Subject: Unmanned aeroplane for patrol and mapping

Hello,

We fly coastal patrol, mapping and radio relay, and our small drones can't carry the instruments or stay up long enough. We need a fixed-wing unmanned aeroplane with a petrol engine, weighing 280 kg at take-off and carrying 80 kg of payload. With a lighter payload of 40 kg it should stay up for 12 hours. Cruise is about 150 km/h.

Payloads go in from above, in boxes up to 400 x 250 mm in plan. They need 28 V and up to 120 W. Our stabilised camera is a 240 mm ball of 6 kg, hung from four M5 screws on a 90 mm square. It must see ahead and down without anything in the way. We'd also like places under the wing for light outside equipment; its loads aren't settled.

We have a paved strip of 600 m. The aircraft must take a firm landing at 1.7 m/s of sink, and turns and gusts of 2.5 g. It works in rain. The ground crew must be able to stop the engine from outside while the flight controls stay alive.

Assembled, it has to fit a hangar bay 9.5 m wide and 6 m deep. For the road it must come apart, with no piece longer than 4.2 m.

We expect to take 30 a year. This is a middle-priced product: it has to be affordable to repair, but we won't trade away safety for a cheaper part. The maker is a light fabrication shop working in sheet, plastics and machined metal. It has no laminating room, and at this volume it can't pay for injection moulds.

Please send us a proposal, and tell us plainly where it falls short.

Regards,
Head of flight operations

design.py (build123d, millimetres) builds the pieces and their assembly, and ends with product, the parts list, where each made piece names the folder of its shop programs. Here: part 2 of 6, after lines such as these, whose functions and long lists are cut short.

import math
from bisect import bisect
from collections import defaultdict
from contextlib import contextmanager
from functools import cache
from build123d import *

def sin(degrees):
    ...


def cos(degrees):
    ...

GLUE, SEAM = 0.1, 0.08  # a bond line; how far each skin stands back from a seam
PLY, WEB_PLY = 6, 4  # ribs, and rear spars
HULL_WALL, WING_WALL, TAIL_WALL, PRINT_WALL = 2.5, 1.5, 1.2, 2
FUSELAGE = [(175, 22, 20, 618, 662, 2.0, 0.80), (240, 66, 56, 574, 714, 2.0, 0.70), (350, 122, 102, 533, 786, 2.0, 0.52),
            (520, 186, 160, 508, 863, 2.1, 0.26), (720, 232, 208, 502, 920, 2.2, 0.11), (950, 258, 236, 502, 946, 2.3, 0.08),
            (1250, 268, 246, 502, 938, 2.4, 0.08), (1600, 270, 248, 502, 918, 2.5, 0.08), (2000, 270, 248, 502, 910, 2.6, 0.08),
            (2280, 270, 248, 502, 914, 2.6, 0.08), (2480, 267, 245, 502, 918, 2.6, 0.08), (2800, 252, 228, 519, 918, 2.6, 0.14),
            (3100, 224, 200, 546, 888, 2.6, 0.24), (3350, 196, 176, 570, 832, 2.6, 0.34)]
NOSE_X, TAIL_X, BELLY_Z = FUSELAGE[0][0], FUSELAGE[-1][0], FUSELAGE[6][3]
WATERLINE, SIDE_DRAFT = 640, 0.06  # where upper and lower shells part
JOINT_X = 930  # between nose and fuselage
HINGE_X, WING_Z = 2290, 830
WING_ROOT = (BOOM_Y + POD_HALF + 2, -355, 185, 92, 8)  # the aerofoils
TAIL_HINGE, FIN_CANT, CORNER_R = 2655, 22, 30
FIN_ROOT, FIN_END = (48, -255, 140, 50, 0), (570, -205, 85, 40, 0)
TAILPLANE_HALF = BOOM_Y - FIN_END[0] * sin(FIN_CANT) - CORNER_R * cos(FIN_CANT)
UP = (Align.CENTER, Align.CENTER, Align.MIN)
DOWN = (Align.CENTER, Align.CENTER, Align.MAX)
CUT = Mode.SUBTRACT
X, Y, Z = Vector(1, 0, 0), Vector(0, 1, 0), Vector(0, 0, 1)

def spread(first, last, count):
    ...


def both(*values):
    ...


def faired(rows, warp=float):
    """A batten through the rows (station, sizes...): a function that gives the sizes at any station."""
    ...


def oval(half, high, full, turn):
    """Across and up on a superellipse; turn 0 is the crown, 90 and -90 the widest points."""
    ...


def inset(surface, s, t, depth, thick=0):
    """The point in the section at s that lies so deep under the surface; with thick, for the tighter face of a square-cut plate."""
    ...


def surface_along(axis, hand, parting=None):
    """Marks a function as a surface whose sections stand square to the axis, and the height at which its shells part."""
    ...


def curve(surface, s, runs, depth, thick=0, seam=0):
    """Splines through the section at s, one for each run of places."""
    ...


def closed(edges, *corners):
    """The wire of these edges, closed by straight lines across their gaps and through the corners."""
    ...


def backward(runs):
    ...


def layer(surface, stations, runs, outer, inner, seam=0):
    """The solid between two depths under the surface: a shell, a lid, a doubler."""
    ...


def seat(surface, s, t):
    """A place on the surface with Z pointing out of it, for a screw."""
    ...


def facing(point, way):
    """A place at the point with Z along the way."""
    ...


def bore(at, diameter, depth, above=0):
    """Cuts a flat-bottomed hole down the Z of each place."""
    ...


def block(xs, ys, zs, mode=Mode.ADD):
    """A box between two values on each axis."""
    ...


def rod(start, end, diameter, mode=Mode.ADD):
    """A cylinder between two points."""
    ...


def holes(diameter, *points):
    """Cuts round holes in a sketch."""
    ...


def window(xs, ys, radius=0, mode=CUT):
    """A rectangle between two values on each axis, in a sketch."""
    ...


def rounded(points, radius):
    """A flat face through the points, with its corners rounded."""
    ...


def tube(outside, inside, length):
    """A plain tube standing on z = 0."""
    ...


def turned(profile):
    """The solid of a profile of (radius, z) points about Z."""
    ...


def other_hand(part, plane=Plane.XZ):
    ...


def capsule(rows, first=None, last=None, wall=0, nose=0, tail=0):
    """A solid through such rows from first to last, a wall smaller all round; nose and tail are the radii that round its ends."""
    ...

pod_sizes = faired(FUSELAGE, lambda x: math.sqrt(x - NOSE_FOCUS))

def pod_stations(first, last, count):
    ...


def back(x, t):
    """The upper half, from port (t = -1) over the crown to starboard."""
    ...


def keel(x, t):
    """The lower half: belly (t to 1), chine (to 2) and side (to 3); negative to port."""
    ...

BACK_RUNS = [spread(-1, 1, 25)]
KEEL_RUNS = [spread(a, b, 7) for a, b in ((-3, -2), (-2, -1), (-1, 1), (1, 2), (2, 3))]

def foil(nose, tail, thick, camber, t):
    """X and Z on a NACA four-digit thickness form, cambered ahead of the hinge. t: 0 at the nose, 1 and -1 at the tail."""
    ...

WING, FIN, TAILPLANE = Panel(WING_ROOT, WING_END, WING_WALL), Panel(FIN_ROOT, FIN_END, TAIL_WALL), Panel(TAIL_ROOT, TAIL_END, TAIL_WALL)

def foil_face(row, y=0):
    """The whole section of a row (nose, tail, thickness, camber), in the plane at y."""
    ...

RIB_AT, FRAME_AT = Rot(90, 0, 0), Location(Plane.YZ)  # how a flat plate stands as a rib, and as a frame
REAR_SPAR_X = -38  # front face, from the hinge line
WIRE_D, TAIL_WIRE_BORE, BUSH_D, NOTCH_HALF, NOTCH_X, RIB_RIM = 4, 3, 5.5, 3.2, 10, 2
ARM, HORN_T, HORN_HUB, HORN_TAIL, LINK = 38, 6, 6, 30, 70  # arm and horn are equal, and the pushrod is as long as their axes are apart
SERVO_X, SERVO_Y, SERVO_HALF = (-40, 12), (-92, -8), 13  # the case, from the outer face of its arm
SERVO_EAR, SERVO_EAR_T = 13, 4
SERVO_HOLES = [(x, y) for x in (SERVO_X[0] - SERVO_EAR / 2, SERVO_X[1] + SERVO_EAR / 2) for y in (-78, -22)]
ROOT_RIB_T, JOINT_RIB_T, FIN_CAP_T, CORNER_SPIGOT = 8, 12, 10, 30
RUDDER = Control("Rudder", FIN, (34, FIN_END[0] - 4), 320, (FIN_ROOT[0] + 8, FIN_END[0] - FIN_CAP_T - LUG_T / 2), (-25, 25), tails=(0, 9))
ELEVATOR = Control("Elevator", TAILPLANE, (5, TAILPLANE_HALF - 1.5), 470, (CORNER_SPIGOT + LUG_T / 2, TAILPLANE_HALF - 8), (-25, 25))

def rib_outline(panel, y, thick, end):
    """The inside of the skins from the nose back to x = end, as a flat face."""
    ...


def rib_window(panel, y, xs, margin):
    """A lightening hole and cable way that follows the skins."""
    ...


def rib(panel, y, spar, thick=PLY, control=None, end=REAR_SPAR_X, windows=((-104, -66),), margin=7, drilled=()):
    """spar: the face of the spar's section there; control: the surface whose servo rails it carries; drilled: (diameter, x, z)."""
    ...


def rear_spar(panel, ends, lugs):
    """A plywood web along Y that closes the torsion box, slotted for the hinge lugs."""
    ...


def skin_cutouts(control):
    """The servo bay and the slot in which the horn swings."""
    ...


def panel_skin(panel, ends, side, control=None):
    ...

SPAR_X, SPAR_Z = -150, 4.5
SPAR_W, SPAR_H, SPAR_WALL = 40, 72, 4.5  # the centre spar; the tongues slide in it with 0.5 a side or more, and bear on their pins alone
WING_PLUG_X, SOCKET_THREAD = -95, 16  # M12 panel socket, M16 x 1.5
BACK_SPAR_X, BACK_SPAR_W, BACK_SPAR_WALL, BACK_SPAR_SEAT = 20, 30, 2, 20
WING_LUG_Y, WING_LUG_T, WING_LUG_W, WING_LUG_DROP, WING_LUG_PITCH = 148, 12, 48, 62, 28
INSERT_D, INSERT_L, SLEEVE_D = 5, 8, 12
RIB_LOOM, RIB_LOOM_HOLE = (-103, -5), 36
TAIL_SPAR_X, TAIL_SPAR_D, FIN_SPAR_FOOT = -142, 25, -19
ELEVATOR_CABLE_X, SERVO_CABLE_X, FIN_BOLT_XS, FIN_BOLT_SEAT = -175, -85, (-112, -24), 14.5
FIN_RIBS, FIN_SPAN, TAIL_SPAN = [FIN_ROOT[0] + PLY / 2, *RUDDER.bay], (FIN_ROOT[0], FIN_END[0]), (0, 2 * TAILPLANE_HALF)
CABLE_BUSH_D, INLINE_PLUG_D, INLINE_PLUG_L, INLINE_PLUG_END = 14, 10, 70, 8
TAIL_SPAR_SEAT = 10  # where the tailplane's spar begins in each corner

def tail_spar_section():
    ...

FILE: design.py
def make_fin_starboard_skin():
    """Both fins are alike: smooth to port, with the rudder's linkage to starboard."""
    return other_hand(panel_skin(FIN, FIN_SPAN, 1, RUDDER))


def make_fin_port_skin():
    return other_hand(panel_skin(FIN, FIN_SPAN, -1))


def make_cable_bush():
    """Rubber; it grips the inline plug."""
    return flanged_bush(INLINE_PLUG_D - 0.5, CABLE_BUSH_D, FIN_CAP_T + 1, CABLE_BUSH_D + 4, 2)


def make_inline_plug():
    """Parts the elevator's cable when the tailplane comes off; its cable draws it up out of its bush in the fin cap."""
    with BuildPart() as plug:
        add(turned([(2, 0), (3, 0), (INLINE_PLUG_D / 2, INLINE_PLUG_END), (INLINE_PLUG_D / 2, INLINE_PLUG_L - INLINE_PLUG_END), (3, INLINE_PLUG_L), (2, INLINE_PLUG_L)]))
    return plug.part


def make_tailplane_rib():
    return rib(TAILPLANE, 0, tail_spar_section(), control=ELEVATOR)


def make_tailplane_middle_rib():
    return rib(TAILPLANE, 0, tail_spar_section(), JOINT_RIB_T)


def make_elevator_spar():
    return rear_spar(TAILPLANE, (CORNER_SPIGOT, TAIL_SPAN[1] - CORNER_SPIGOT), [*ELEVATOR.lugs, *(TAIL_SPAN[1] - y for y in ELEVATOR.lugs)])


def tailplane_cutouts():
    faces = skin_cutouts(ELEVATOR)
    return faces + [face.mirror(Plane.XZ.offset(-TAILPLANE_HALF)) for face in faces]


def make_tailplane_upper_skin():
    with BuildPart() as skin:
        add(panel_skin(TAILPLANE, TAIL_SPAN, 1))
        for face in tailplane_cutouts():
            extrude(face, 80, both=True, mode=CUT)
    return skin.part


def make_tailplane_lower_skin():
    return panel_skin(TAILPLANE, TAIL_SPAN, -1)


CORNER_AXIS = Axis((0, 0, -CORNER_R), X)
CORNER_FOOT = Pos(0, 0, -CORNER_R) * Rot(90 - FIN_CANT, 0, 0) * Pos(0, 0, CORNER_R)  # the face that sits on the fin
CORNER_BOLTS = [CORNER_FOOT * facing((x, FIN_BOLT_SEAT, 0), Y) for x in FIN_BOLT_XS]


@cache
def make_left_tail_corner():
    """Turns the tailplane down to the fin; the elevator's cable crosses the spar inside it."""
    way = 14
    with BuildPart() as corner:
        add(Solid.revolve(foil_face(FIN_END[1:]), 90 - FIN_CANT, CORNER_AXIS))
        add(Solid.extrude(RIB_AT * rib_outline(TAILPLANE, 0, 0, REAR_SPAR_X), Y * CORNER_SPIGOT))
        bore(facing((TAIL_SPAR_X, CORNER_SPIGOT, 0), Y), TAIL_SPAR_D + GLUE, CORNER_SPIGOT - TAIL_SPAR_SEAT)
        add(Solid.revolve(Face(Wire.make_circle(way / 2 - 1, Plane((ELEVATOR_CABLE_X, 0, 0), z_dir=Y))), 90 - FIN_CANT, CORNER_AXIS), mode=CUT)
        rod((ELEVATOR_CABLE_X - 8, 1, 0), (SERVO_CABLE_X + 8, 1, 0), way, CUT)
        bore(facing((SERVO_CABLE_X - 2, CORNER_SPIGOT, 0), Y), way + 4, CORNER_SPIGOT + 2)
        for xs, margin in (((-98, -38), 2), ((-10, 48), 1)):
            room = RIB_AT * rounded([(x, foil(*FIN_END[1:], side * math.sqrt((x - FIN_END[1]) / (FIN_END[2] - FIN_END[1])))[1] - side * (TAIL_WALL + margin))
                                     for x, side in ((xs[0], -1), (xs[1], -1), (xs[1], 1), (xs[0], 1))], 1)
            add(Solid.revolve(room.rotate(CORNER_AXIS, 4), 90 - FIN_CANT - 8, CORNER_AXIS), mode=CUT)
        extrude(Pos(0, CORNER_SPIGOT) * RIB_AT * rib_window(TAILPLANE, 0, (-122, -62), 3), CORNER_SPIGOT - 3, dir=-Y, mode=CUT)
        rod((0, -2 * CORNER_R, 0), (0, 1, 0), WIRE_D + 1, CUT)  # the way in for the elevator's wire
        bore(CORNER_BOLTS, 6.4, FIN_BOLT_SEAT + 1)
        bore(CORNER_BOLTS, 12.6, 0, above=35)
    return corner.part


# ---------------------------------------------------------------- fuselage shells

CAMERA_X, CAMERA_Z, CAMERA_R, CAMERA_NECK = 684, 412, 120, 184
LEG_X, LEG_HOLE = 1025, 68
ARCH_X, ARCH_W, CLAMP_Y, CLAMP_BOLT = 2365, 100, 205, 62
HATCH_HALF, HATCH_R, LID_GAP = 150, 50, 0.8  # hatches and their screws
PAYLOAD_HATCH, REAR_HATCH, FAIRING = (1120, 1620), (2620, 3060), (1865, 2545)
# Sills under the lids: first x, last x, the screws' x, the screws' place round the back, the sill's
SILLS = {"dome front": (404.5, 445, 425, 0.3, 0.42), "dome rear": (885, 924, 905, 0.24, 0.32),
         "payload front": (1095, 1150, 1137, 0.22, 0.5), "payload rear": (1590, 1645, 1603, 0.24, 0.5),
         "fairing front": (1840, 1905, 1890, 0.08, 0.16), "fairing rear": (2505, 2570, 2520, 0.08, 0.16),
         "fuel front": (2595, 2650, 2637, 0.24, 0.5), "fuel rear": (3030, 3085, 3043, 0.26, 0.5)}
COWL_LUGS = {"upper": (back, 0.48, 0.07), "lower": (keel, 0.75, 0.14)}  # surface, place, half width
STOP_SWITCH_AT, SAFETY_PLUG_AT = seat(back, 1730, -0.1), seat(back, 1730, 0.1)
MASTER_AT, MASTER_NECK, MASTER_DEPTH, CHARGE_SOCKET_AT = seat(back, 1000, 0.12), 22, 45, seat(back, 1000, 0.3)
# The tank is filled through a dry-break coupling in the deck; it vents, overflows and drains through the belly
COUPLING_AT, VENT_AT, SUMP_AT = seat(back, 2790, 0.56), seat(keel, 2760, -0.72), seat(keel, 2790, 0.5)
DRAIN_XS, DRAIN_D = (1090, 1640, 2090, 2300, 2432, 2470, 2725, 3145), 10  # each bay drains and airs through the belly
DOME_LIP_X, DOME_LIP_SCREWS = (450, 820), [seat(back, x, 0.965) for x in (520, 760)]
SLEEVE_HOLE, SILL_T, SILL_LAP = 18.5, 3, 12
CLAMP_BOLTS = [(ARCH_X + x, y) for x in both(CLAMP_BOLT) for y in both(CLAMP_Y)]
NOSE_STATIONS, BODY_STATIONS = pod_stations(NOSE_X, JOINT_X, 16), pod_stations(JOINT_X, TAIL_X, 26)


def sill_screws(*names):
    return [seat(back, SILLS[name][2], t) for name in names for t in both(SILLS[name][3])]


def back_y(x, z, depth=0):
    """Half the width of the back at this height."""
    low, high = 0.0, 0.99
    for _ in range(30):
        t = (low + high) / 2
        low, high = (t, high) if inset(back, x, t, depth).Z > z else (low, t)
    return inset(back, x, t, depth).Y


def hatch_outline(xs, gap=0):
    return rounded([(xs[0] + gap, gap - HATCH_HALF), (xs[1] - gap, gap - HATCH_HALF), (xs[1] - gap, HATCH_HALF - gap), (xs[0] + gap, HATCH_HALF - gap)], HATCH_R - gap)


def saddle_outline(side):
    """In plan, where the back meets the wing: below it (side -1, the deck's opening) or above it (1, the fairing)."""
    gap, depth = (LID_GAP, HULL_WALL) if side > 0 else (0, 0)
    line = [foil(*WING_ROOT[1:], side * t) for t in spread(0.14, 0.99, 12)]
    edge = [(HINGE_X + x, back_y(HINGE_X + x, WING_Z + z + side * 1.2, depth)) for x, z in line]
    (front, front_y), (rear, rear_y) = (HINGE_X + WING_ROOT[1] - 6 + gap, back_y(1930, WING_Z - 6, depth)), (HINGE_X + WING_ROOT[2] + 6 - gap, back_y(2480, WING_Z, depth))
    if side > 0:
        front_y, rear_y = edge[0][1], edge[-1][1]
    flank = [(front, front_y), *edge[1:-1], (rear, rear_y)]
    cuff = 190  # the ends bow out inside this half width
    edges = [Edge.make_spline([Vector(x, y) for x, y in flank]), Edge.make_line((rear, rear_y), (rear, cuff - 12)),
             Edge.make_three_point_arc((rear, cuff - 12), (FAIRING[1] - gap, 0), (rear, 12 - cuff)), Edge.make_line((rear, 12 - cuff), (rear, -rear_y)),
             Edge.make_spline([Vector(x, -y) for x, y in flank[::-1]]), Edge.make_line((front, -front_y), (front, 12 - cuff)),
             Edge.make_three_point_arc((front, 12 - cuff), (FAIRING[0] + gap, 0), (front, cuff - 12)), Edge.make_line((front, cuff - 12), (front, front_y))]
    face = Face(Wire(edges))
    return face.fillet_2d(6.5, [v for v in face.vertices() if abs(v.Y) > cuff - 11])


def from_above(face, mode):
    """Cuts or keeps what lies under a face in plan, down to the shoulders."""
    extrude(Pos(0, 0, WATERLINE + 60) * face, 400, dir=(0, 0, 1), mode=mode)


def dome_screws():
    return sill_screws("dome front", "dome rear") + [Site(image=image).seen(at) for at in DOME_LIP_SCREWS for image in (False, True)]


def make_nose_dome():
    with BuildPart() as dome:
        add(layer(back, NOSE_STATIONS, BACK_RUNS, 0, HULL_WALL, SEAM))
        bore(dome_screws(), 4.5, 5, above=2)
    return dome.part


def make_right_dome_lip():
    """Bonded inside the chin's rim; the dome's lower edge laps on it and is screwed to it."""
    def section(x):
        edge = lambda depth: [inset(back, x, 0.935, depth), Vector(x, inset(keel, x, 2.999, depth).Y, WATERLINE), inset(keel, x, 2.87, depth)]
        return Wire.make_polygon([Vector(x, p.Y, p.Z) for p in edge(HULL_WALL + GLUE) + edge(HULL_WALL + GLUE + PRINT_WALL)[::-1]])

    with BuildPart() as lip:
        add(Solid.make_loft([section(x) for x in spread(*DOME_LIP_X, 9)]))
        for at in DOME_LIP_SCREWS:
            rod(*((at * Pos(0, 0, -HULL_WALL - depth)).position for depth in (0.2, INSERT_L + 1.2)), 11)
        bore(DOME_LIP_SCREWS, INSERT_D, 14)
    return lip.part


def make_chin():
    with BuildPart() as chin:
        add(layer(keel, NOSE_STATIONS, KEEL_RUNS, 0, HULL_WALL, SEAM))
        bore(Pos(CAMERA_X, 0, BELLY_Z + 20), CAMERA_NECK + 8, 40)
    return chin.part


def deck(first, last, hatch):  # in two lengths that meet on the spar frame
    with BuildPart() as part:
        add(layer(back, pod_stations(first, last, 14), BACK_RUNS, 0, HULL_WALL, SEAM))
        for face in (hatch_outline(hatch), saddle_outline(-1)):
            from_above(face, CUT)
    return part.part


def make_front_deck():
    with BuildPart() as part:
        add(deck(JOINT_X, SPAR_FRAME_X, PAYLOAD_HATCH))
        bore(STOP_SWITCH_AT, 12.2, 5, above=2)
        bore([SAFETY_PLUG_AT, CHARGE_SOCKET_AT], SOCKET_THREAD + 0.2, 5, above=2)
        bore(MASTER_AT, MASTER_NECK + 0.5, 5, above=2)
    return part.part


def make_rear_deck():
    with BuildPart() as part:
        add(deck(SPAR_FRAME_X, TAIL_X, REAR_HATCH))
        bore(COUPLING_AT, SOCKET_THREAD + 0.2, 5, above=2)
    return part.part


BRAKE_CABLE_HOLES, LAMP_CABLE_HOLE, BELLY_HOLE = [(ARCH_X + ARCH_W / 2 + 8, y) for y in both(CLAMP_Y - 27)], (LEG_X - 20, 60), 8


def make_belly():
    with BuildPart() as belly:
        add(layer(keel, BODY_STATIONS, KEEL_RUNS, 0, HULL_WALL, SEAM))
        bore(Pos(LEG_X, 0, BELLY_Z + 10), LEG_HOLE, 20)
        bore([Pos(x, y, BELLY_Z + 10) for x, y in CLAMP_BOLTS], SLEEVE_HOLE, 20)
        bore([VENT_AT, SUMP_AT], SOCKET_THREAD + 0.2, 5, above=2)
        bore([seat(keel, x, 0) for x in DRAIN_XS], DRAIN_D, 5, above=2)
        bore([Pos(x, y, BELLY_Z + 10) for x, y in (*BRAKE_CABLE_HOLES, LAMP_CABLE_HOLE)], BELLY_HOLE, 20)
    return belly.part


def lid(xs, outline, reach, *sills):
    with BuildPart() as part:
        add(layer(back, spread(xs[0] - 10, xs[1] + 10, 9), [spread(-reach, reach, 19)], 0, HULL_WALL))
        from_above(outline, Mode.INTERSECT)
        bore(sill_screws(*sills), 4.5, 5, above=2)
    return part.part


def make_payload_hatch():
    return lid(PAYLOAD_HATCH, hatch_outline(PAYLOAD_HATCH, LID_GAP), 0.5, "payload front", "payload rear")


def make_fuel_hatch():
    return lid(REAR_HATCH, hatch_outline(REAR_HATCH, LID_GAP), 0.56, "fuel front", "fuel rear")


def make_wing_fairing():
    return lid(FAIRING, saddle_outline(1), 0.68, "fairing front", "fairing rear")


def sill(name):
    """The two sills of a hatch run on under its sides as a thin rim, and meet. Lids and dome are bedded on a cured bead of silicone"""
    (first, last, _, _, reach), (kind, end) = SILLS[name], name.split()
    hatch = {"payload": PAYLOAD_HATCH, "fuel": REAR_HATCH}.get(kind)
    if hatch:
        first, last = (first, sum(hatch) / 2 - GLUE) if end == "front" else (sum(hatch) / 2 + GLUE, last)
    with BuildPart() as part:
        add(layer(back, spread(first, last, 6 if hatch else 4), [spread(-reach, reach, 13)], HULL_WALL + GLUE, HULL_WALL + GLUE + (SILL_T if hatch else INSERT_L + 1)))
        if hatch:
            from_above(hatch_outline(hatch, -SILL_LAP), Mode.INTERSECT)
            from_above(hatch_outline((SILLS[f"{kind} front"][1] - SILL_LAP, SILLS[f"{kind} rear"][0] + SILL_LAP), SILL_LAP), CUT)
            for at in sill_screws(name):
                rod(*((at * Pos(0, 0, -HULL_WALL - depth)).position for depth in (1, INSERT_L + 1.2)), 11)
        bore(sill_screws(name), INSERT_D, 14)
    return part.part


PROBE_D, PROBE_BORE, PROBE_L = 20, 6, 195
NIPPLE_X, NIPPLE_L = PROBE_L + 12, 15
PITOT_FORK_AT, PITOT_FORK_TURN, PITOT_BARB_D = Pos(640, 0, 765), 40, 3.5  # the hose parts for the two autopilots
PITOT_FORK_WAYS = [X.rotate(Axis.Z, turn) for turn in (180, *both(PITOT_FORK_TURN))]
PROBE_PROFILE = [(PROBE_BORE / 2, 0), (5, 0), (PROBE_D / 2, 45), (PROBE_D / 2, PROBE_L - 1), (PROBE_D / 2 - 1, PROBE_L), (PROBE_BORE / 2, PROBE_L)]


def make_probe():
    with BuildPart() as probe:
        add(turned(PROBE_PROFILE))
    return probe.part


def make_probe_nipple():
    """Its shank is bonded through the socket into the probe; the air-data hose goes on its barb."""
    r = PROBE_BORE / 2 - 0.05
    with BuildPart() as nipple:
        add(turned([(1, -22), (r, -22), (r, 0), (5, 0), (5, 3), (1.6, 3), (1.6, 10), (2, 10), (1.5, NIPPLE_L), (1, NIPPLE_L)]))
    return nipple.part


def make_pitot_fork():
    with BuildPart() as fork:
        Cylinder(PITOT_BARB_D, 2 * PITOT_BARB_D)
        add([facing((0, 0, 0), way) * barb(PITOT_BARB_D) for way in PITOT_FORK_WAYS])
        for way in PITOT_FORK_WAYS:
            rod((0, 0, 0), way * BARB_L, PITOT_BARB_D - 2, CUT)
        Cylinder(PITOT_BARB_D / 2, PITOT_BARB_D, mode=CUT)
    return fork.part


def make_probe_socket():
    """Bonded into the chin; it closes the nose and holds the probe."""
    half, low, high = FUSELAGE[0][1], *FUSELAGE[0][3:5]
    cone = [(NOSE_X - 60, 12, WATERLINE - 12, WATERLINE + 12, 2), (NOSE_X - 25, 15, WATERLINE - 15, WATERLINE + 15, 2), (NOSE_X - GLUE, half, low, high, 2)]
    with BuildPart() as socket:
        add(capsule(cone))
        rod((NOSE_X - 1, 0, WATERLINE), (NIPPLE_X, 0, WATERLINE), 2 * (half - 4.5))
        rod((0, 0, WATERLINE), (PROBE_L, 0, WATERLINE), PROBE_D + GLUE, CUT)
        rod((0, 0, WATERLINE), (PROBE_L + 20, 0, WATERLINE), PROBE_BORE, CUT)
    return socket.part


# ---------------------------------------------------------------- frames and floors

LONGERON, LONGERON_WALL, LONGERON_Y, LONGERON_ZS = 20, 1.5, 183, (600, 740)
LEG_BLOCK_BACK, LEG_FRAME_T, WING_FRAME_T, WOOD_FRAME_T, FIREWALL_T, SHIELD_T = 40, 6, 4, 9, 12, 0.4
NOSE_FRAME_X, LEG_FRAME_X, BAY_FRAME_X, GEAR_FRAME_X, TANK_FRAME_X, FIREWALL_X = 400, LEG_X + LEG_BLOCK_BACK + LEG_FRAME_T / 2, 1655, 2444, 2710, 3130
SPAR_FRAME_X = HINGE_X + SPAR_X - SPAR_W / 2 - WING_LUG_T - WING_FRAME_T / 2
BACK_FRAME_X = HINGE_X + BACK_SPAR_X + BACK_SPAR_W / 2 + WING_LUG_T + WING_FRAME_T / 2
LONGERON_X = (JOINT_X - FIREWALL_T / 2, FIREWALL_X + FIREWALL_T / 2)
FLOOR_Z, FLOOR_HALF, FLOOR_TAB_Y, TANK_TOP, WING_FRAME_TOP = 528, 168, 125, 750, 786
TANK_FRAME_XS = (BAY_FRAME_X, SPAR_FRAME_X, BACK_FRAME_X, GEAR_FRAME_X, TANK_FRAME_X)
FLOOR_SLOT_WIDTHS, FLOOR_SLOT_Y, FLOOR_SLOT_LAND = (50, 75, 80, 85), 105, 12  # between those frames; narrowest in the longest span
LOOM_Y, LOOM_Z, LOOM_HOLE = 218, 676, 44
SHELF_Z, SHELF_T = 640, 4
TRAY_Z = LONGERON_ZS[0] + LONGERON / 2
# Each gear beam bears up in the notches of two frames, and is screwed to the spar frame, where 4300 N with half as much drag pull it down with 2.9 kN.
BEAM_X, BEAM_W, BEAM_H, BEAM_Z = (SPAR_FRAME_X + WING_FRAME_T / 2, ARCH_X + 85), 20, 38, BELLY_Z + HULL_WALL + 0.4
BEAM_SCREW_ZS, BEAM_THREAD = (10, 28), 20
BEAM_HOLE, BEAM_HOLES = 20, [facing((x, BEAM_W / 2, BEAM_H / 2), Y) for x in (-212, -182, -152, -122)]
# Trim plates of 1.7 kg are bolted to the nose frame to suit the load; the nose has room for twelve, and the bolts are threaded to the head.
TRIM_T, TRIM_ROOM, TRIM_PLATES, TRIM_BOLTS, TRIM_HOSE_Z = 8, 12, 6, [(y, 618) for y in both(45)], 660
TRIM_X = NOSE_FRAME_X - WOOD_FRAME_T / 2
TANK_PAD, TANK_PAD_T, TANK_PAD_Y, TANK_PAD_Z = (20, 120), 4, 52, 645
DRIVER_HOLES = [(y, WING_Z + SPAR_Z - WING_LUG_DROP) for y in both(WING_LUG_Y)]
FUEL_Y, FUEL_AXIS = -90, 24  # the fuel line runs straight from tank to firewall, so high over the tray
CRANK_Z, MOUNT_BOLTS = 685, [(y, z) for y in both(125) for z in both(100)]
GROMMET_YS, GROMMET_HOLE = both(50), 28
LEG_BLOCK_ZS, LEG_BLOCK_T, LEG_BLOCK_SCREW = (520, 608), 32, 22
LEG_BLOCK_HALF, LEG_BLOCK_R, LEG_DECK_T, PAYLOAD_SOCKET = 33, 25, 4, (30, 680)
TILLER_Z, TILLER_T = LEG_BLOCK_ZS[1] + LEG_BLOCK_T + 2.2, 12
STEER_SHAFT = (-math.sqrt(LINK**2 - (LEG_BLOCK_BACK - SERVO_EAR_T / 2) ** 2), LEG_BLOCK_BACK - SERVO_EAR_T / 2)
STEER_HOLES = [(STEER_SHAFT[0] + x, TILLER_Z + TILLER_T + y) for x, y in SERVO_HOLES]


def hull_section(x, depth, thick=0):
    """The fuselage across x, so deep under its skin, as a flat face with Y up."""
    return Plane.YZ.offset(x).to_local_coords(Face(closed(curve(back, x, BACK_RUNS, depth, thick) + curve(keel, x, backward(KEEL_RUNS), depth, thick))))


def frame_blank(x, thick, loom=True):
    """Starts a frame's sketch: the inside of the shells, with the longerons' holes and the looms' ways."""
    add(hull_section(x, HULL_WALL + GLUE, thick))
    if x >= JOINT_X:
        with Locations(*[(y, z) for y in both(LONGERON_Y) for z in LONGERON_ZS]):
            Rectangle(LONGERON + GLUE, LONGERON + GLUE, mode=CUT)
    if loom:
        holes(LOOM_HOLE, *((y, LOOM_Z) for y in both(LOOM_Y)))


def make_nose_frame():
    with BuildPart() as frame:
        with BuildSketch():
            frame_blank(NOSE_FRAME_X, WOOD_FRAME_T, False)
            add(rounded([(-108, SHELF_Z), (108, SHELF_Z), (98, 720), (45, 772), (-45, 772), (-98, 720)], 4), mode=CUT)
            holes(10.5, *TRIM_BOLTS)
        extrude(amount=WOOD_FRAME_T / 2, both=True)
    return frame.part


def make_trim_plate():
    with BuildPart() as plate:
        with BuildSketch():
            add(hull_section(TRIM_X - TRIM_ROOM * TRIM_T, HULL_WALL + 6))
            holes(11, *TRIM_BOLTS)
            holes(16, (0, TRIM_HOSE_Z))
        extrude(amount=TRIM_T / 2, both=True)
    return plate.part


def make_joint_frame():
    with BuildPart() as frame:
        with BuildSketch():
            frame_blank(JOINT_X, FIREWALL_T, False)
            add(rounded([(-215, SHELF_Z), (215, SHELF_Z), (212, 712), (158, 712), (158, 830), (75, 898), (-75, 898), (-158, 830), (-158, 712), (-212, 712)], 10), mode=CUT)
            window(both(150), (538, 608), 25)
        extrude(amount=FIREWALL_T / 2, both=True)
    return frame.part


def make_leg_frame():
    top = TILLER_Z + TILLER_T
    with BuildPart() as frame:
        with BuildSketch():
            frame_blank(LEG_FRAME_X, LEG_FRAME_T)
            add(rounded([(-160, 700), (160, 700), (160, 768), (205, 768), (180, 840), (135, 890), (60, 918), (-60, 918), (-135, 890), (-180, 840), (-205, 768), (-160, 768)], 10), mode=CUT)
            window((55, 160), (555, 675), 20)
            window((-160, -125), (555, 675), 15)
            window((STEER_SHAFT[0] + SERVO_X[0] - 0.5, STEER_SHAFT[0] + SERVO_X[1] + 0.5), (top + SERVO_Y[0] - 1, top + 3), 1)
            for y in both(FLOOR_TAB_Y):
                window((y - 20.2, y + 20.2), (FLOOR_Z, FLOOR_Z + PLY + GLUE))
            holes(4, *STEER_HOLES)
            holes(SOCKET_THREAD, PAYLOAD_SOCKET)
            holes(8.6, *((y, z + LEG_BLOCK_T / 2) for y in both(LEG_BLOCK_SCREW) for z in LEG_BLOCK_ZS))
        extrude(amount=LEG_FRAME_T / 2, both=True)
    return frame.part


def make_leg_deck():
    """Lies on the lower longerons round the upper leg block, and takes its forward thrust when the nose wheel is dragged."""
    front, rear, half = JOINT_X + FIREWALL_T / 2, LEG_FRAME_X - LEG_FRAME_T / 2, LEG_BLOCK_HALF + GLUE
    with BuildPart() as deck:
        with BuildSketch():
            window((front, rear), both(LONGERON_Y + LONGERON / 2), mode=Mode.ADD)
            window((LEG_X - half, rear + 40), both(half), LEG_BLOCK_R)
            window((LEG_X - 8, rear + 40), both(135), 12)
            window((LEG_X - 20, rear), (STEER_SHAFT[0] + SERVO_X[0] - 3, STEER_SHAFT[0] + SERVO_X[1] + 3), 4)
        extrude(amount=LEG_DECK_T / 2, both=True)
    return deck.part


def tank_wall(x, *cutouts):
    with BuildPart() as frame:
        with BuildSketch():
            frame_blank(x, WOOD_FRAME_T)
            window(both(FLOOR_HALF + GLUE), (FLOOR_Z, FLOOR_Z + PLY + 0.5))
            add(cutouts, mode=CUT)
        extrude(amount=WOOD_FRAME_T / 2, both=True)
    return frame.part


def make_bay_frame():
    """Keeps petrol vapour from payload and electrics: the looms are sealed into its grommets, and plugs close the driver's ways to the wing screws."""
    return tank_wall(BAY_FRAME_X, *(Pos(y, z) * Face(Wire.make_circle(GROMMET_HOLE / 2)) for y, z in DRIVER_HOLES))


def make_tank_frame():
    slots = [rounded([(y - 40, 550), (y + 40, 550), (y + 40, 738), (y - 40, 738)], 25) for y in (-2 * TANK_PAD_Y, 0, 2 * TANK_PAD_Y)]
    with BuildSketch() as notches:  # for the hatch's sill
        for side in (1, -1):
            window([side * (HATCH_HALF + y) for y in both(SILL_LAP + 1)], (TANK_TOP, 1000), mode=Mode.ADD)
        add(hull_section(TANK_FRAME_X, HULL_WALL + SILL_T + 0.5, WOOD_FRAME_T), mode=CUT)
    return tank_wall(TANK_FRAME_X, *notches.faces(), rounded([(-165, 760), (165, 760), (165, 815), (85, 880), (-85, 880), (-165, 815)], 12), *slots)


def make_tank_pad():
    with BuildPart() as pad:
        with BuildSketch():
            RectangleRounded(*TANK_PAD, 3)
        extrude(amount=TANK_PAD_T / 2, both=True)
    return pad.part


def wing_frame(x, bolt_z=None, beams=False, pulled=False):
    """A ring round the tank, cut off under the wing; without wing bolts it is open above. Where they pull on it, the upper longerons' notches end round."""
    inner = LONGERON_Y - LONGERON / 2
    with BuildPart() as frame:
        with BuildSketch():
            frame_blank(x, WING_FRAME_T)
            window(both(300), (WING_FRAME_TOP, 1000))
            window(both(inner), (FLOOR_Z, TANK_TOP + GLUE if bolt_z else 1000), 4)
            if bolt_z:
                holes(10.2, *((y, bolt_z) for y in both(WING_LUG_Y)))
            if pulled:
                holes(LONGERON + GLUE, *((y, LONGERON_ZS[1]) for y in both(LONGERON_Y + (LONGERON + GLUE) / 2)))
            if not beams:
                holes(8.2, *((y, BEAM_Z + z) for y in both(CLAMP_Y) for z in BEAM_SCREW_ZS))
            for y in both(CLAMP_Y) if beams else []:
                window((y - (BEAM_W + GLUE) / 2, y + (BEAM_W + GLUE) / 2), (BELLY_Z - 10, BEAM_Z + BEAM_H))
        extrude(amount=WING_FRAME_T / 2, both=True)
    return frame.part


def make_spar_frame():
    return wing_frame(SPAR_FRAME_X, WING_Z + SPAR_Z - WING_LUG_DROP, pulled=True)


def make_rear_spar_frame():
    return wing_frame(BACK_FRAME_X, WING_Z - WING_LUG_DROP, True)


def make_gear_frame():
    return wing_frame(GEAR_FRAME_X, beams=True)


def firewall_holes():
    holes(10.5, *((y, CRANK_Z + z) for y, z in MOUNT_BOLTS))
    holes(GROMMET_HOLE, *((y, CRANK_Z) for y in GROMMET_YS))
    holes(SOCKET_THREAD + 0.5, (FUEL_Y, FUEL_Z))


def make_firewall():
    with BuildPart() as wall:
        with BuildSketch():
            frame_blank(FIREWALL_X, FIREWALL_T, False)
            firewall_holes()
        extrude(amount=FIREWALL_T / 2, both=True)
    return wall.part


def make_fire_shield():
    with BuildPart() as shield:
        with BuildSketch():
            add(hull_section(LONGERON_X[1], HULL_WALL + 1))
            firewall_holes()
        extrude(amount=SHIELD_T / 2, both=True)
    return shield.part


def make_longeron():
    length, inside = LONGERON_X[1] - LONGERON_X[0], LONGERON - 2 * LONGERON_WALL
    with BuildPart() as part:
        Box(LONGERON, LONGERON, length, align=UP)
        Box(inside, inside, length, align=UP, mode=CUT)
    return part.part


def make_floor():
    """Carries payload and tank; the small slots take the payload's straps, and the long ones lighten it under the tank."""
    front = LEG_FRAME_X + LEG_FRAME_T / 2
    with BuildPart() as floor:
        with BuildSketch():
            window((front, TANK_FRAME_X + WOOD_FRAME_T / 2), both(FLOOR_HALF), mode=Mode.ADD)
            for y in both(FLOOR_TAB_Y):
                window((front - LEG_FRAME_T, front), (y - 20, y + 20), mode=Mode.ADD)
            window((front - 20, front + 60), both(45), 10)
            with Locations(*[(x, y) for x in (1200, 1380, 1560) for y in both(140)]):
                SlotOverall(40, 8, mode=CUT)
            for first, last, width in zip(TANK_FRAME_XS, TANK_FRAME_XS[1:], FLOOR_SLOT_WIDTHS):
                with Locations(*[((first + last) / 2, y) for y in (0, *both(FLOOR_SLOT_Y))]):
                    SlotOverall(last - first - 2 * FLOOR_SLOT_LAND, width, mode=CUT)
        extrude(amount=PLY / 2, both=True)
    return floor.part

BEARER_X, BEARER_YS, BEARER_T, BEARER_H = (LEG_FRAME_X + LEG_FRAME_T / 2, BAY_FRAME_X - WOOD_FRAME_T / 2), both(60, 115), 9, 21


def make_floor_bearer():
    """Under the payload bay."""
    with BuildPart() as bearer:
        with BuildSketch():
            window(BEARER_X, (FLOOR_Z - BEARER_H, FLOOR_Z), mode=Mode.ADD)
        extrude(amount=BEARER_T / 2, both=True)
    return bearer.part


def make_gear_beam():
    with BuildPart() as beam:
        block((BEAM_X[0] - ARCH_X, BEAM_X[1] - ARCH_X), both(BEAM_W / 2), (0, BEAM_H))
        bore([Pos(x, 0, BEAM_H) for x in both(CLAMP_BOLT)], 10, BEAM_H)
        bore([facing((BEAM_X[0] - ARCH_X, 0, z), -X) for z in BEAM_SCREW_ZS], 8, BEAM_THREAD)
        bore(BEAM_HOLES, BEAM_HOLE, BEAM_W)
    return beam.part


# ---------------------------------------------------------------- equipment

FOOT, FOOT_T = 12, 3  # the flange at each end of a unit
# Unit: length, width, height, and the places of its copies
SHELF_UNITS = {"Battery": (166, 80, 108, [(538, y) for y in both(46)]), "Flight controller": (110, 70, 32, [(845, y) for y in both(150)]),
               "Data link": (110, 84, 36, [(695, 138)]), "Regulator": (110, 84, 45, [(695, -138)]), "Bus hub": (24, 80, 22, [(898, y) for y in both(46)])}
TRAY_UNITS = {"Engine controller": (130, 90, 36, [(2900, 100)]), "Fuel valve": (40, 36, 40, [(2790, FUEL_Y)]),
              "Fuel pump": (110, 44, 46, [(2905, FUEL_Y)]), "Fuel filter": (70, 40, 42, [(3040, FUEL_Y)]), "Altimeter": (100, 70, 20, [(2990, -12)])}
DAMPERS, DAMPER_H = [(x, y) for x in both(45) for y in both(45)], 20
BOARD_X, BOARD_SIZE, BOARD_T, STANDOFF_H = 815, (190, 110), 1.6, 10
BOARD_HOLES = [(x, y) for x in (-89, 0, 89) for y in (-49, 49)]
BOARD_AT = Pos(BOARD_X, 0, SHELF_Z + SHELF_T + STANDOFF_H) * Rot(0, 0, -90)  # its outputs face aft
# The board's upright outlets, each behind its own fuse, and along its front edge the inlets
OUTLETS = {**{name: (x, 47) for name, x in zip(("right wing", "right boom", "right brake", "throttle", "nose", "left brake", "left boom", "left wing"), sorted(both(14, 33.5, 53, 72.5)))},
           **{name: (-78 + 19.5 * k, 14) for k, name in enumerate(("right autopilot", "data link", "altimeter", "payload", "camera", "left autopilot"))}, "engine": (40, 14)}
INLETS = {"safety plug": -71, "right battery": -46, "charger": -18, "stop switch": 19, "left battery": 46, "generator": 70}
PLUG_HIGH = 22
TANK_X, TANK_R, SENDER_X = (BAY_FRAME_X + WOOD_FRAME_T / 2 + TANK_PAD_T, TANK_FRAME_X - WOOD_FRAME_T / 2 - TANK_PAD_T), 25, 2630
FUEL_Z, BARB_D, BARB_L = TRAY_Z + SHELF_T + FUEL_AXIS, 5.5, 14  # barbs for push-lock hose 5 x 8


def unit_holes(length, width):
    return [(x, y) for x in both((length + FOOT) / 2) for y in both(width / 2 - 8)]


def unit_screws(units):
    return [(x + dx, y + dy) for length, width, _, places in units.values() for x, y in places for dx, dy in unit_holes(length, width)]


def unit_feet(length, width):
    with BuildPart() as feet:
        with BuildSketch():
            RectangleRounded(length + 2 * FOOT, width, 4)
            holes(4.5, *unit_holes(length, width))
        extrude(amount=FOOT_T)
    return feet.part


def boxed_unit(length, width, high):
    with BuildPart() as unit:
        Box(length, width, high, align=UP)
        fillet(unit.edges().filter_by(Axis.Z), 5)
        chamfer(unit.edges().group_by(Axis.Z)[-1], 1.5)
        add(unit_feet(length, width))
    return unit.part


def make_battery():
    return boxed_unit(*SHELF_UNITS["Battery"][:3])


def make_bus_hub():
    return boxed_unit(*SHELF_UNITS["Bus hub"][:3])


def make_flight_controller():
    length, width, high, _ = SHELF_UNITS["Flight controller"]
    with BuildPart() as unit:
        add(boxed_unit(length, width, high))
        add(Pos(20, 0, high) * turned([(0, 0), (26, 0), (26, 8), (18, 16), (0, 16)]))  # the satellite antenna
    return unit.part


def finned_unit(length, width, high):
    with BuildPart() as unit:
        add(boxed_unit(length, width, high))
        with Locations(*[(0, y, high) for y in range(-30, 31, 10)]):
            Box(length - 16, 6, 16, mode=CUT)
    return unit.part


def make_data_link():
    length, width, high, _ = SHELF_UNITS["Data link"]
    with BuildPart() as unit:
        add(finned_unit(length, width, high))
        rod((length / 2 - 6, -width / 2 + 8, high - 2), (length / 2 - 6, -width / 2 + 8, high + 110), 9)  # half-wave aerial for 1.4 GHz
    return unit.part


def make_regulator():
    return finned_unit(*SHELF_UNITS["Regulator"][:3])


def make_engine_controller():
    return finned_unit(*TRAY_UNITS["Engine controller"][:3])


def barb(d=BARB_D):
    """A hose tail that stands on z = 0."""
    return turned([(0, -1), (d / 2, -1), (d / 2, BARB_L - 5), (d / 2 + 0.5, BARB_L - 5), (d / 2 - 0.3, BARB_L), (0, BARB_L)])


def wall_fitting(head, shank=9, d=BARB_D):
    """M16 x 1.5 through a wall, with a barb inside; head: the solid on its hexagon."""
    with BuildPart() as part:
        add(hexagon(19, 0, 4))
        add(Pos(0, 0, 4) * head)
        rod((0, 0, -shank), (0, 0, 0), SOCKET_THREAD)
        add(facing((0, 0, -shank), -Z) * barb(d))
        rod((0, 0, -shank - BARB_L), (0, 0, 30), d - 2, CUT)
    return part.part


FILL_BARB_D, UNION_SHANK = 8.5, 18


def make_fuel_coupling():
    return wall_fitting(tube(16, 0, 12), d=FILL_BARB_D)


def make_vent_fitting():
    return wall_fitting(tube(12, 0, 4), d=FILL_BARB_D)


def make_sump_valve():
    return wall_fitting(tube(8, 0, 4))


def make_fuel_union():
    return wall_fitting(barb(), UNION_SHANK)


def inline_unit(name):
    """A round body on its feet, with a hose barb at each end."""
    length, width, _, _ = TRAY_UNITS[name]
    z = FUEL_AXIS
    with BuildPart() as unit:
        add(unit_feet(length, width))
        block(both(length / 2 - 4), both(width / 4), (0, z))
        rod((-length / 2, 0, z), (length / 2, 0, z), width - 2)
        add([facing((way * length / 2, 0, z), X * way) * barb() for way in (1, -1)])
        rod((-length / 2 - BARB_L, 0, z), (length / 2 + BARB_L, 0, z), BARB_D - 2, CUT)
    return unit.part


def make_fuel_valve():
    return inline_unit("Fuel valve")


def make_fuel_pump():
    return inline_unit("Fuel pump")


def make_fuel_filter():
    return inline_unit("Fuel filter")


def make_altimeter():
    """Looks down through the tray and the belly."""
    return boxed_unit(*TRAY_UNITS["Altimeter"][:3])


TANK_HALF, TANK_ROOF = LONGERON_Y - LONGERON / 2 - TANK_PAD_T, TANK_TOP - TANK_PAD_T  # 4 mm of rubber all round take up the moulding's scatter
TANK_PORTS = {"outlet": (facing((TANK_X[1], FUEL_Y, FUEL_Z), X), BARB_D), "sump": (facing((TANK_X[1], 100, 575), X), BARB_D),
              "fill": (Pos(SENDER_X, 100, TANK_ROOF), FILL_BARB_D), "vent": (Pos(SENDER_X, -100, TANK_ROOF), FILL_BARB_D)}


def make_fuel_tank():
    low = FLOOR_Z + PLY
    with BuildPart() as tank:
        block(TANK_X, both(TANK_HALF), (low, TANK_ROOF))
        fillet(tank.edges(), TANK_R)
        with BuildPart(mode=CUT) as room:
            block((TANK_X[0] + 2, TANK_X[1] - 2), both(TANK_HALF - 2), (low + 2, TANK_ROOF - 2))
            fillet(room.edges(), TANK_R - 2)
        rod((SENDER_X, 0, TANK_ROOF - 1), (SENDER_X, 0, TANK_ROOF + 10), 70)  # the level sender's flange
        for at, d in TANK_PORTS.values():
            add(at * barb(d))
            bore(at, d - 2, 4, above=BARB_L)
    return tank.part


def make_avionics_shelf():
    front, rear = NOSE_FRAME_X - WOOD_FRAME_T / 2, JOINT_X + FIREWALL_T / 2
    edge = [(front, 100), (420, 100), (620, 186), (rear, 196)]
    with BuildPart() as shelf:
        with BuildSketch():
            add(rounded([*((x, -y) for x, y in edge), *edge[::-1]], 6))
            holes(4, *unit_screws(SHELF_UNITS))
            holes(3, *(tuple((BOARD_AT * Pos(x, y)).position)[:2] for x, y in BOARD_HOLES))
            holes(5.5, *((CAMERA_X + x, y) for x, y in DAMPERS))
            holes(44, (CAMERA_X, 0))
            window((464, 612), both(78), 15)
            for y in both(48):
                window((780, 850), (y - 30, y + 30), 15)
                window((650, 740), (math.copysign(112, y), math.copysign(164, y)), 15)
                window((795, 895), (math.copysign(124, y), math.copysign(176, y)), 15)
            window((412, 438), both(70), 10)
        extrude(amount=SHELF_T / 2, both=True)
    return shelf.part


def make_engine_tray():
    with BuildPart() as tray:
        with BuildSketch():
            window((2740, 3100), both(LONGERON_Y + LONGERON / 2), 8, Mode.ADD)
            holes(4, *unit_screws(TRAY_UNITS))
            window((2755, 2920), (-60, 50), 15)
            window((2755, 2905), (-168, -118), 15)
            window((2920, 3085), (-168, -118), 15)
            window((2755, 2815), (62, 168), 15)
            window((2950, 3030), (-40, 16), 10)
            window((2842, 2958), (62, 168), 15)
            window((2985, 3085), (32, 168), 15)
        extrude(amount=SHELF_T / 2, both=True)
    return tray.part


def make_distribution_board():
    with BuildPart() as board:
        with BuildSketch():
            RectangleRounded(*BOARD_SIZE, 3)
            holes(3.2, *BOARD_HOLES)
        extrude(amount=BOARD_T)
    return board.part


def make_standoff():
    with BuildPart() as part:
        add(hexagon(5.5, 0, STANDOFF_H))
        Cylinder(1.5, 6, align=DOWN)
        bore(Pos(0, 0, STANDOFF_H), 3, 7)
    return part.part


def make_stop_switch():
    with BuildPart() as switch:
        block(both(15), both(9), (-HULL_WALL - 24, -HULL_WALL - 0.3))
        rod((0, 0, -HULL_WALL - 1), (0, 0, 9), 12)
        rod((0, 0, 8), (2, 0, 24), 5)
    return switch.part


def make_master_switch():
    with BuildPart() as switch:
        block(both(25), both(20), (-MASTER_DEPTH, -HULL_WALL - 1.5))
        rod((0, 0, -HULL_WALL - 2), (0, 0, -HULL_WALL - 0.4), MASTER_NECK + 6)
        rod((0, 0, -HULL_WALL - 1), (0, 0, 6), MASTER_NECK)
        block(both(9), both(3), (5, 18))
    return switch.part


def panel_nut(flats, thread):
    with BuildPart() as nut:
        add(hexagon(flats, 0, 3))
        Cylinder(thread / 2, 3, align=UP, mode=CUT)
    return nut.part


def make_stop_switch_nut():
    return panel_nut(15, 12)


def make_master_switch_nut():
    return panel_nut(27, MASTER_NECK)


def make_socket_nut():
    return panel_nut(19, SOCKET_THREAD)


def grommet(hole, wall, lining, rim=2):
    r = hole / 2
    with BuildPart() as part:
        add(turned([(r - lining, -2), (r + rim, -2), (r + rim, 0), (r, 0), (r, wall), (r + rim, wall), (r + rim, wall + 2), (r - lining, wall + 2)]))
    return part.part


def make_firewall_grommet():
    return grommet(GROMMET_HOLE, FIREWALL_T + SHIELD_T, 3)


def make_frame_grommet():
    return grommet(LOOM_HOLE, WING_FRAME_T, 2)


def make_leg_frame_grommet():
    return grommet(LOOM_HOLE, LEG_FRAME_T, 2)


def make_bay_frame_grommet():
    return grommet(LOOM_HOLE, WOOD_FRAME_T, 2)


def make_blanking_plug():
    with BuildPart() as plug:
        add(grommet(GROMMET_HOLE, WOOD_FRAME_T, 2))
        rod((0, 0, WOOD_FRAME_T), (0, 0, WOOD_FRAME_T + 2), GROMMET_HOLE)
    return plug.part


def make_baffle_grommet():
    return grommet(BAFFLE_HOLE, BAFFLE_T, 2, 1)


def make_rib_grommet():
    return grommet(RIB_LOOM_HOLE, ROOT_RIB_T, 2)


def make_belly_grommet():
    return flanged_bush(4.2, BELLY_HOLE + 0.2, HULL_WALL + 4, BELLY_HOLE + 7, 2)


# ---------------------------------------------------------------- camera ball, bought as one sealed unit

CAMERA_PAN, CAMERA_TILT = 15, 25
CAMERA_TOP, CAMERA_SEAM, BALL_HALF, BALL_FACE = SHELF_Z - DAMPER_H - CAMERA_Z, 150, 68, 100
LENSES = {"day": (40, 26, -4), "thermal": (30, -24, 2)}  # diameter, y, z


def pan_spindle(play):
    return turned([(0, CAMERA_SEAM - 2), (35 + play, CAMERA_SEAM - 2), (35 + play, CAMERA_SEAM + 12 - play), (42 + play, CAMERA_SEAM + 12 - play), (42 + play, CAMERA_SEAM + 20 + play), (0, CAMERA_SEAM + 20 + play)])


def make_camera_base():
    with BuildPart() as base:
        rod((0, 0, CAMERA_SEAM + 0.5), (0, 0, CAMERA_TOP), 156)
        add(pan_spindle(0.05), mode=CUT)
        bore([Pos(x, y, CAMERA_TOP) for x, y in DAMPERS], 5, 12)
    return base.part


def make_camera_yoke():
    with BuildPart() as yoke:
        Sphere(CAMERA_R)
        rod((0, 0, 55), (0, 0, CAMERA_SEAM), CAMERA_NECK)
        with BuildPart(mode=CUT):
            Sphere(CAMERA_R - 1.5)
            block((-200, 200), (-200, 200), (-200, 70))
            Box(400, 2 * BALL_HALF + 1, 400, mode=Mode.INTERSECT)
        add(pan_spindle(0))
        rod((0, -BALL_HALF - 15.05, 0), (0, BALL_HALF + 15.05, 0), 50.1, CUT)
    return yoke.part


def make_camera_ball():
    with BuildPart() as ball:
        add(Rot(90, 0, 0) * Solid.make_sphere(CAMERA_R - 3))
        block((-BALL_FACE, 200), both(BALL_HALF), (-200, 200), Mode.INTERSECT)
        rod((0, -BALL_HALF - 15, 0), (0, BALL_HALF + 15, 0), 50)
        for diameter, y, z in LENSES.values():
            bore(facing((-BALL_FACE, y, z), -X), diameter, 4)
    return ball.part


def make_day_lens():
    return tube(LENSES["day"][0], 0, 4)


def make_thermal_lens():
    return tube(LENSES["thermal"][0], 0, 4)


def make_camera_damper():
    with BuildPart() as damper:
        add(turned([(0, -10), (2.5, -10), (2.5, 0), (10, 0), (10, 2), (8.5, DAMPER_H / 2), (10, DAMPER_H - 2), (10, DAMPER_H), (2.5, DAMPER_H), (2.5, DAMPER_H - 8), (0, DAMPER_H - 8)]))
    return damper.part


# ---------------------------------------------------------------- cowl

# Three lobes that blend into one another. Rows: x, half width, bottom, top, fullness
COWL_X, COWL_END, COWL_HEART, COWL_BLEND = TAIL_X + 0.6, 3658, 715, 30
COWL = [(TAIL_X, 196, 570, 832, 3), (3450, 184, 580, 812, 3), (3560, 168, 596, 790, 3), (3625, 156, 607, 778, 3), (COWL_END, 136, 617, 762, 3)]
CHEEK = [(TAIL_X, 266, 596, 756, 3.6), (3450, 256, 600, 756, 3.6), (3560, 238, 606, 754, 3.6), (3625, 218, 614, 750, 3.6), (COWL_END, 178, 630, 738, 3.6)]
HOOD = [(TAIL_X, 118, 690, 947, 3.2), (3440, 112, 690, 936, 3.2), (3530, 102, 690, 914, 3.2), (3590, 90, 690, 884, 3.2), (3630, 72, 690, 814, 3.2), (COWL_END, 56, 690, 750, 3.2)]
COWL_STATIONS = [COWL_X + (COWL_END - COWL_X) * u * (1.55 - 0.55 * u) for u in spread(0, 1, 17)]
EXHAUST_PORTS, EXHAUST_FLANGE, EXHAUST_FACE, COWL_OUTLET = [(3585, -150), (3470, 110)], 90, -52, 116
GRILLE_T, GRILLE_PITCH, GRILLE_BAR = 3, 14, 3
STRAP_X, STRAP_SCREWS_X, STRAP_SCREW_T = (3400, 3570), (3425, 3545), -0.016  # the halves are screwed together, and part sideways


@cache
def cowl_lobes(x):
    """Each lobe's reach from the heart, by the turn from its crown. The middle one carries on the fuselage's last section."""
    half, _, low, high, _, _ = pod_sizes(TAIL_X)
    last = [back(TAIL_X, t) for t in spread(0, 1, 13)] + [keel(TAIL_X, t) for t in spread(2.75, 0, 12)]
    lobes = []
    for rows in (COWL, CHEEK, HOOD):
        wide, bottom, top, full = faired(rows)(x)
        shape = [(p.Y / half, (2 * p.Z - low - high) / (high - low)) for p in last] if rows is COWL else [oval(1, 1, full, turn) for turn in range(0, 181, 6)]
        points = [(y * wide, z * (top - bottom) / 2 + (top + bottom) / 2 - COWL_HEART) for y, z in shape]
        lobes.append(faired([(math.degrees(math.atan2(abs(y), z)), math.hypot(y, z)) for y, z in points]))
    return lobes


@surface_along(X, 1)
def cowl_line(x, t):
    """From the crown (t = 0) round to starboard and the keel (1)."""
    turn = abs((180 * t + 180) % 360 - 180)
    reach = sum(lobe(turn)[0] ** COWL_BLEND for lobe in cowl_lobes(x)) ** (1 / COWL_BLEND)
    return Vector(x, reach * sin(180 * t), COWL_HEART + reach * cos(180 * t))


COWL_RUN = spread(0, 1, 51)


def cowl_screw(name, side=1):
    """The screw that goes through the cowl into this lug."""
    surface, place, _ = COWL_LUGS[name]
    edge = surface(TAIL_X, place)
    return seat(cowl_line, COWL_X + 13, side * math.atan2(edge.Y, edge.Z - COWL_HEART) / math.pi)


def cowl_lug(name):
    """Bonded inside the fuselage; its boss reaches aft under the cowl."""
    surface, place, reach = COWL_LUGS[name]
    under = lambda depth: (cowl_screw(name) * Pos(0, 0, -PRINT_WALL - depth)).position
    with BuildPart() as lug:
        add(layer(surface, [TAIL_X - 30, TAIL_X - 1], [spread(place - reach, place + reach, 7)], HULL_WALL + 1.5 * GLUE, HULL_WALL + 12))
        rod(under(0.15), under(17), 13)
        rod(inset(surface, TAIL_X - 10, place, HULL_WALL + 6.5), under(11), 9)
        bore(cowl_screw(name), INSERT_D, 25)
    return lug.part


@cache
def cowl_blank():
    """The starboard half."""
    screws = [cowl_screw(name) for name in COWL_LUGS]
    with BuildPart() as cowl:
        add(layer(cowl_line, COWL_STATIONS, [COWL_RUN], 0, PRINT_WALL))
        extrude(Face(closed(curve(cowl_line, COWL_END, [COWL_RUN], PRINT_WALL / 5))), PRINT_WALL, dir=X)
        bore(screws, 4.5, 5)
        bore(screws, 8.2, 0.4, above=3)
        rod((3600, 0, CRANK_Z), (3700, 0, CRANK_Z), 124, CUT)
    return cowl.part


def cowl_half(blank):
    """The cooling air leaves through a slot round the exhaust, which keeps the heat off the cowl"""
    with BuildPart() as half:
        add(blank)
        with BuildSketch(Plane.XY.offset(CRANK_Z - 15)):
            SlotArc(Edge.make_line(*EXHAUST_PORTS), COWL_OUTLET)
            for x, y in EXHAUST_PORTS:
                window((x - CAN_D / 2 - 18, x + CAN_D / 2 + 18), (y, -math.copysign(1, y)), mode=Mode.ADD)
        extrude(amount=-120, mode=CUT)
    return half.part


def make_right_cowl():
    return cowl_half(cowl_blank())


def make_left_cowl():
    with BuildPart() as half:
        add(cowl_half(cowl_blank().mirror(Plane.XZ)))
        bore(strap_screws(), 4.5, 5, above=1)
        bore(strap_screws(), 8.2, 0.4, above=3)
    return half.part


def strap_screws():
    return [seat(cowl_line, x, STRAP_SCREW_T) for x in STRAP_SCREWS_X]


def make_cowl_strap():
    """Bonded under the crown of the right half; the left half is screwed to it."""
    with BuildPart() as strap:
        add(layer(cowl_line, spread(*STRAP_X, 7), [spread(-0.028, 0.028, 7)], PRINT_WALL + 3 * GLUE, 2 * PRINT_WALL))
        for at in strap_screws():
            rod(*((at * Pos(0, 0, -PRINT_WALL - depth)).position for depth in (1, INSERT_L + 1.2)), 10)
        bore(strap_screws(), INSERT_D, 14)
    return strap.part


GRILLE_X = COWL_X + GRILLE_T


def grille(ys, zs):
    """Fills the mouth between a lobe of the cowl and the fuselage; lies flat, with Y up."""
    mouth = lambda wall: Plane.YZ.offset(GRILLE_X).to_local_coords(Face(closed(curve(cowl_line, GRILLE_X, [[-t for t in COWL_RUN[40:0:-1]] + COWL_RUN[:41]], wall, GRILLE_T))))
    with BuildSketch() as slots:
        add(mouth(PRINT_WALL + 6))
        add(hull_section(TAIL_X, -8), mode=CUT)
        with Locations(*[(0, z) for z in range(zs[0] + 4, zs[1], GRILLE_PITCH)]):
            Rectangle(600, GRILLE_BAR, mode=CUT)
        window((ys[0] + 6, ys[1] - 6), zs, mode=Mode.INTERSECT)
    with BuildPart() as part:
        with BuildSketch():
            add(mouth(PRINT_WALL + GLUE))
            add(hull_section(TAIL_X, -1.5), mode=CUT)
            window(ys, zs, mode=Mode.INTERSECT)
            add([face for face in slots.faces() if face.area > 80], mode=CUT)
        extrude(amount=GRILLE_T / 2, both=True)
    return part.part


def make_side_grille():
    return grille((196, 300), (596, 756))


def make_top_grille():
    return grille((-130, 130), (830, 950))


# ---------------------------------------------------------------- wheels


class Wheel:
    """A tyre on two hub halves, bolted back to back, with a ball bearing (bore, outside, width, inner ring) in each."""

    def __init__(self, diameter, width, rim, half, flange, bolt_r, bearing):
        self.r, self.width, self.rim, self.half, self.flange, self.bearing = diameter / 2, width, rim / 2, half, flange, bearing
        self.seat = half - bearing[2]
        self.bolts = [(bolt_r * cos(turn), bolt_r * sin(turn)) for turn in range(45, 360, 90)]
        self.web_holes = [((bolt_r - 1) * cos(turn), (bolt_r - 1) * sin(turn)) for turn in range(0, 360, 90)]
        lip, seat_r = self.rim + 9, (bearing[1] - 0.02) / 2  # the seat is N7
        self.outside = [(self.rim - 0.5, 0), (self.rim, 0.5), (self.rim, half - flange), (lip, half - flange), (lip, half - 0.5), (lip - 0.5, half)]
        self.inside = [(seat_r + 0.5, half), (seat_r, half - 0.5), (seat_r, self.seat), (seat_r - 2.5, self.seat), (seat_r - 2.5, self.seat - 3), (self.rim - 3, self.seat - 3), (self.rim - 3, 0)]


MAIN_WHEEL, NOSE_WHEEL = Wheel(250, 80, 104, 36, 4, 36, (20, 42, 12, 27)), Wheel(196, 58, 84, 28, 3, 27, (12, 28, 8, 17.1))  # bearings 6004 and 6001
MAIN_X, MAIN_Y, TRAIL = 2470, 660, 30
VALVE_D, VALVE_Z, WEB_HOLE = 8.5, 6.5, 16  # the tube's angled valve (TR87) passes the rim, and comes out by a hole in the web


def hub_half(wheel):
    with BuildPart() as hub:
        add(turned(wheel.outside + wheel.inside))
        bore([Pos(x, y, wheel.half) for x, y in wheel.bolts], 5.3, wheel.half - wheel.seat + 4)
        bore([Pos(x, y, wheel.half) for x, y in wheel.web_holes], WEB_HOLE, wheel.half - wheel.seat + 4)
        bore(facing((wheel.rim, 0, VALVE_Z), X), VALVE_D, 6, above=1)
    return hub.part


def tyre(wheel):
    """Its beads are stretched onto the rim."""
    bead, lip, side = wheel.half - wheel.flange, wheel.rim + 9.5, wheel.width / 2
    with BuildPart() as part:
        with BuildSketch(Plane.XZ):
            with BuildLine():
                Polyline((wheel.r - side, side), (lip + 3, side - 2), (lip, bead), (0.975 * wheel.rim, bead), (0.975 * wheel.rim, -bead), (lip, -bead), (lip + 3, 2 - side), (wheel.r - side, -side))
                ThreePointArc((wheel.r - side, side), (wheel.r, 0), (wheel.r - side, -side))
            make_face()
            holes(3, *((wheel.r - side * (1 - cos(turn)), side * sin(turn)) for turn in both(12, 34)))  # tread grooves
        revolve(axis=Axis.Z)
    return part.part


def inner_ring(wheel):
    return tube(wheel.bearing[3], wheel.bearing[0], wheel.bearing[2])


def outer_ring(wheel):
    return tube(wheel.bearing[1], wheel.bearing[3] + 0.1, wheel.bearing[2])


def make_main_hub_half():
    return hub_half(MAIN_WHEEL)


def make_nose_hub_half():
    return hub_half(NOSE_WHEEL)


def make_main_tyre():
    return tyre(MAIN_WHEEL)


def make_nose_tyre():
    return tyre(NOSE_WHEEL)


def make_main_bearing_inner_ring():
    return inner_ring(MAIN_WHEEL)


def make_main_bearing_outer_ring():
    return outer_ring(MAIN_WHEEL)


def make_nose_bearing_inner_ring():
    return inner_ring(NOSE_WHEEL)


def make_nose_bearing_outer_ring():
    return outer_ring(NOSE_WHEEL)


# ---------------------------------------------------------------- main gear; brakes and axles
# A main wheel's frame: Y outboard along its axle, from the middle of the tyre.

ARCH_T, ARCH_R, ARCH_KNEE, ARCH_LEG, FOOT_W, PAD_T = 20, 80, 48, 336, 72, 3
ARCH_UNDER = BELLY_Z - PAD_T - ARCH_T
TORQUE_PLATE_Y, TORQUE_PLATE_T = -75, 4
ARCH_TOP = MAIN_Y + TORQUE_PLATE_Y - ARCH_T - ARCH_R - ARCH_LEG * cos(ARCH_KNEE)  # half the flat under the belly
ARCH_FOOT = ARCH_UNDER - ARCH_R - ARCH_LEG * sin(ARCH_KNEE) - MAIN_WHEEL.r
AXLE_BOLTS = [(x, z) for x in both(15) for z in both(15)]
AXLE_FLANGE, AXLE_FLANGE_T, AXLE_END, AXLE_THREAD, AXLE_BORE = 56, 8, 58, 16, (10, 95)
DISC_D, DISC_T, DISC_Y, DISC_BORE = 140, 5, -56, 60  # 0.46 kg: a stop from 31 m/s at 280 kg warms it by 265 K
CLAMP_T, CLAMP_BASE, CLAMP_POST, CLAMP_SLEEVE = 20, 16, 24, (18, 11, 4)  # sleeve: outside, inside, length
CLAMP_HIGH, ARCH_EAR = BEAM_Z - ARCH_UNDER - CLAMP_SLEEVE[2], (8, 20)
CALIPER_PIVOT, CALIPER_SCREWS, BRAKE_SERVO_AT, BRAKE_ARM, BRAKE_PLANE = DISC_D / 2 - 6, [(DISC_D / 2 + 12, z) for z in both(15)], (DISC_D / 2 + 20, LINK), 22, -90
BRAKE_LINK_X, BRAKE_EYE, LEVER_T = BRAKE_SERVO_AT[0] + BRAKE_ARM, 5, 4
BRAKE_LEVER = BRAKE_LINK_X - CALIPER_PIVOT
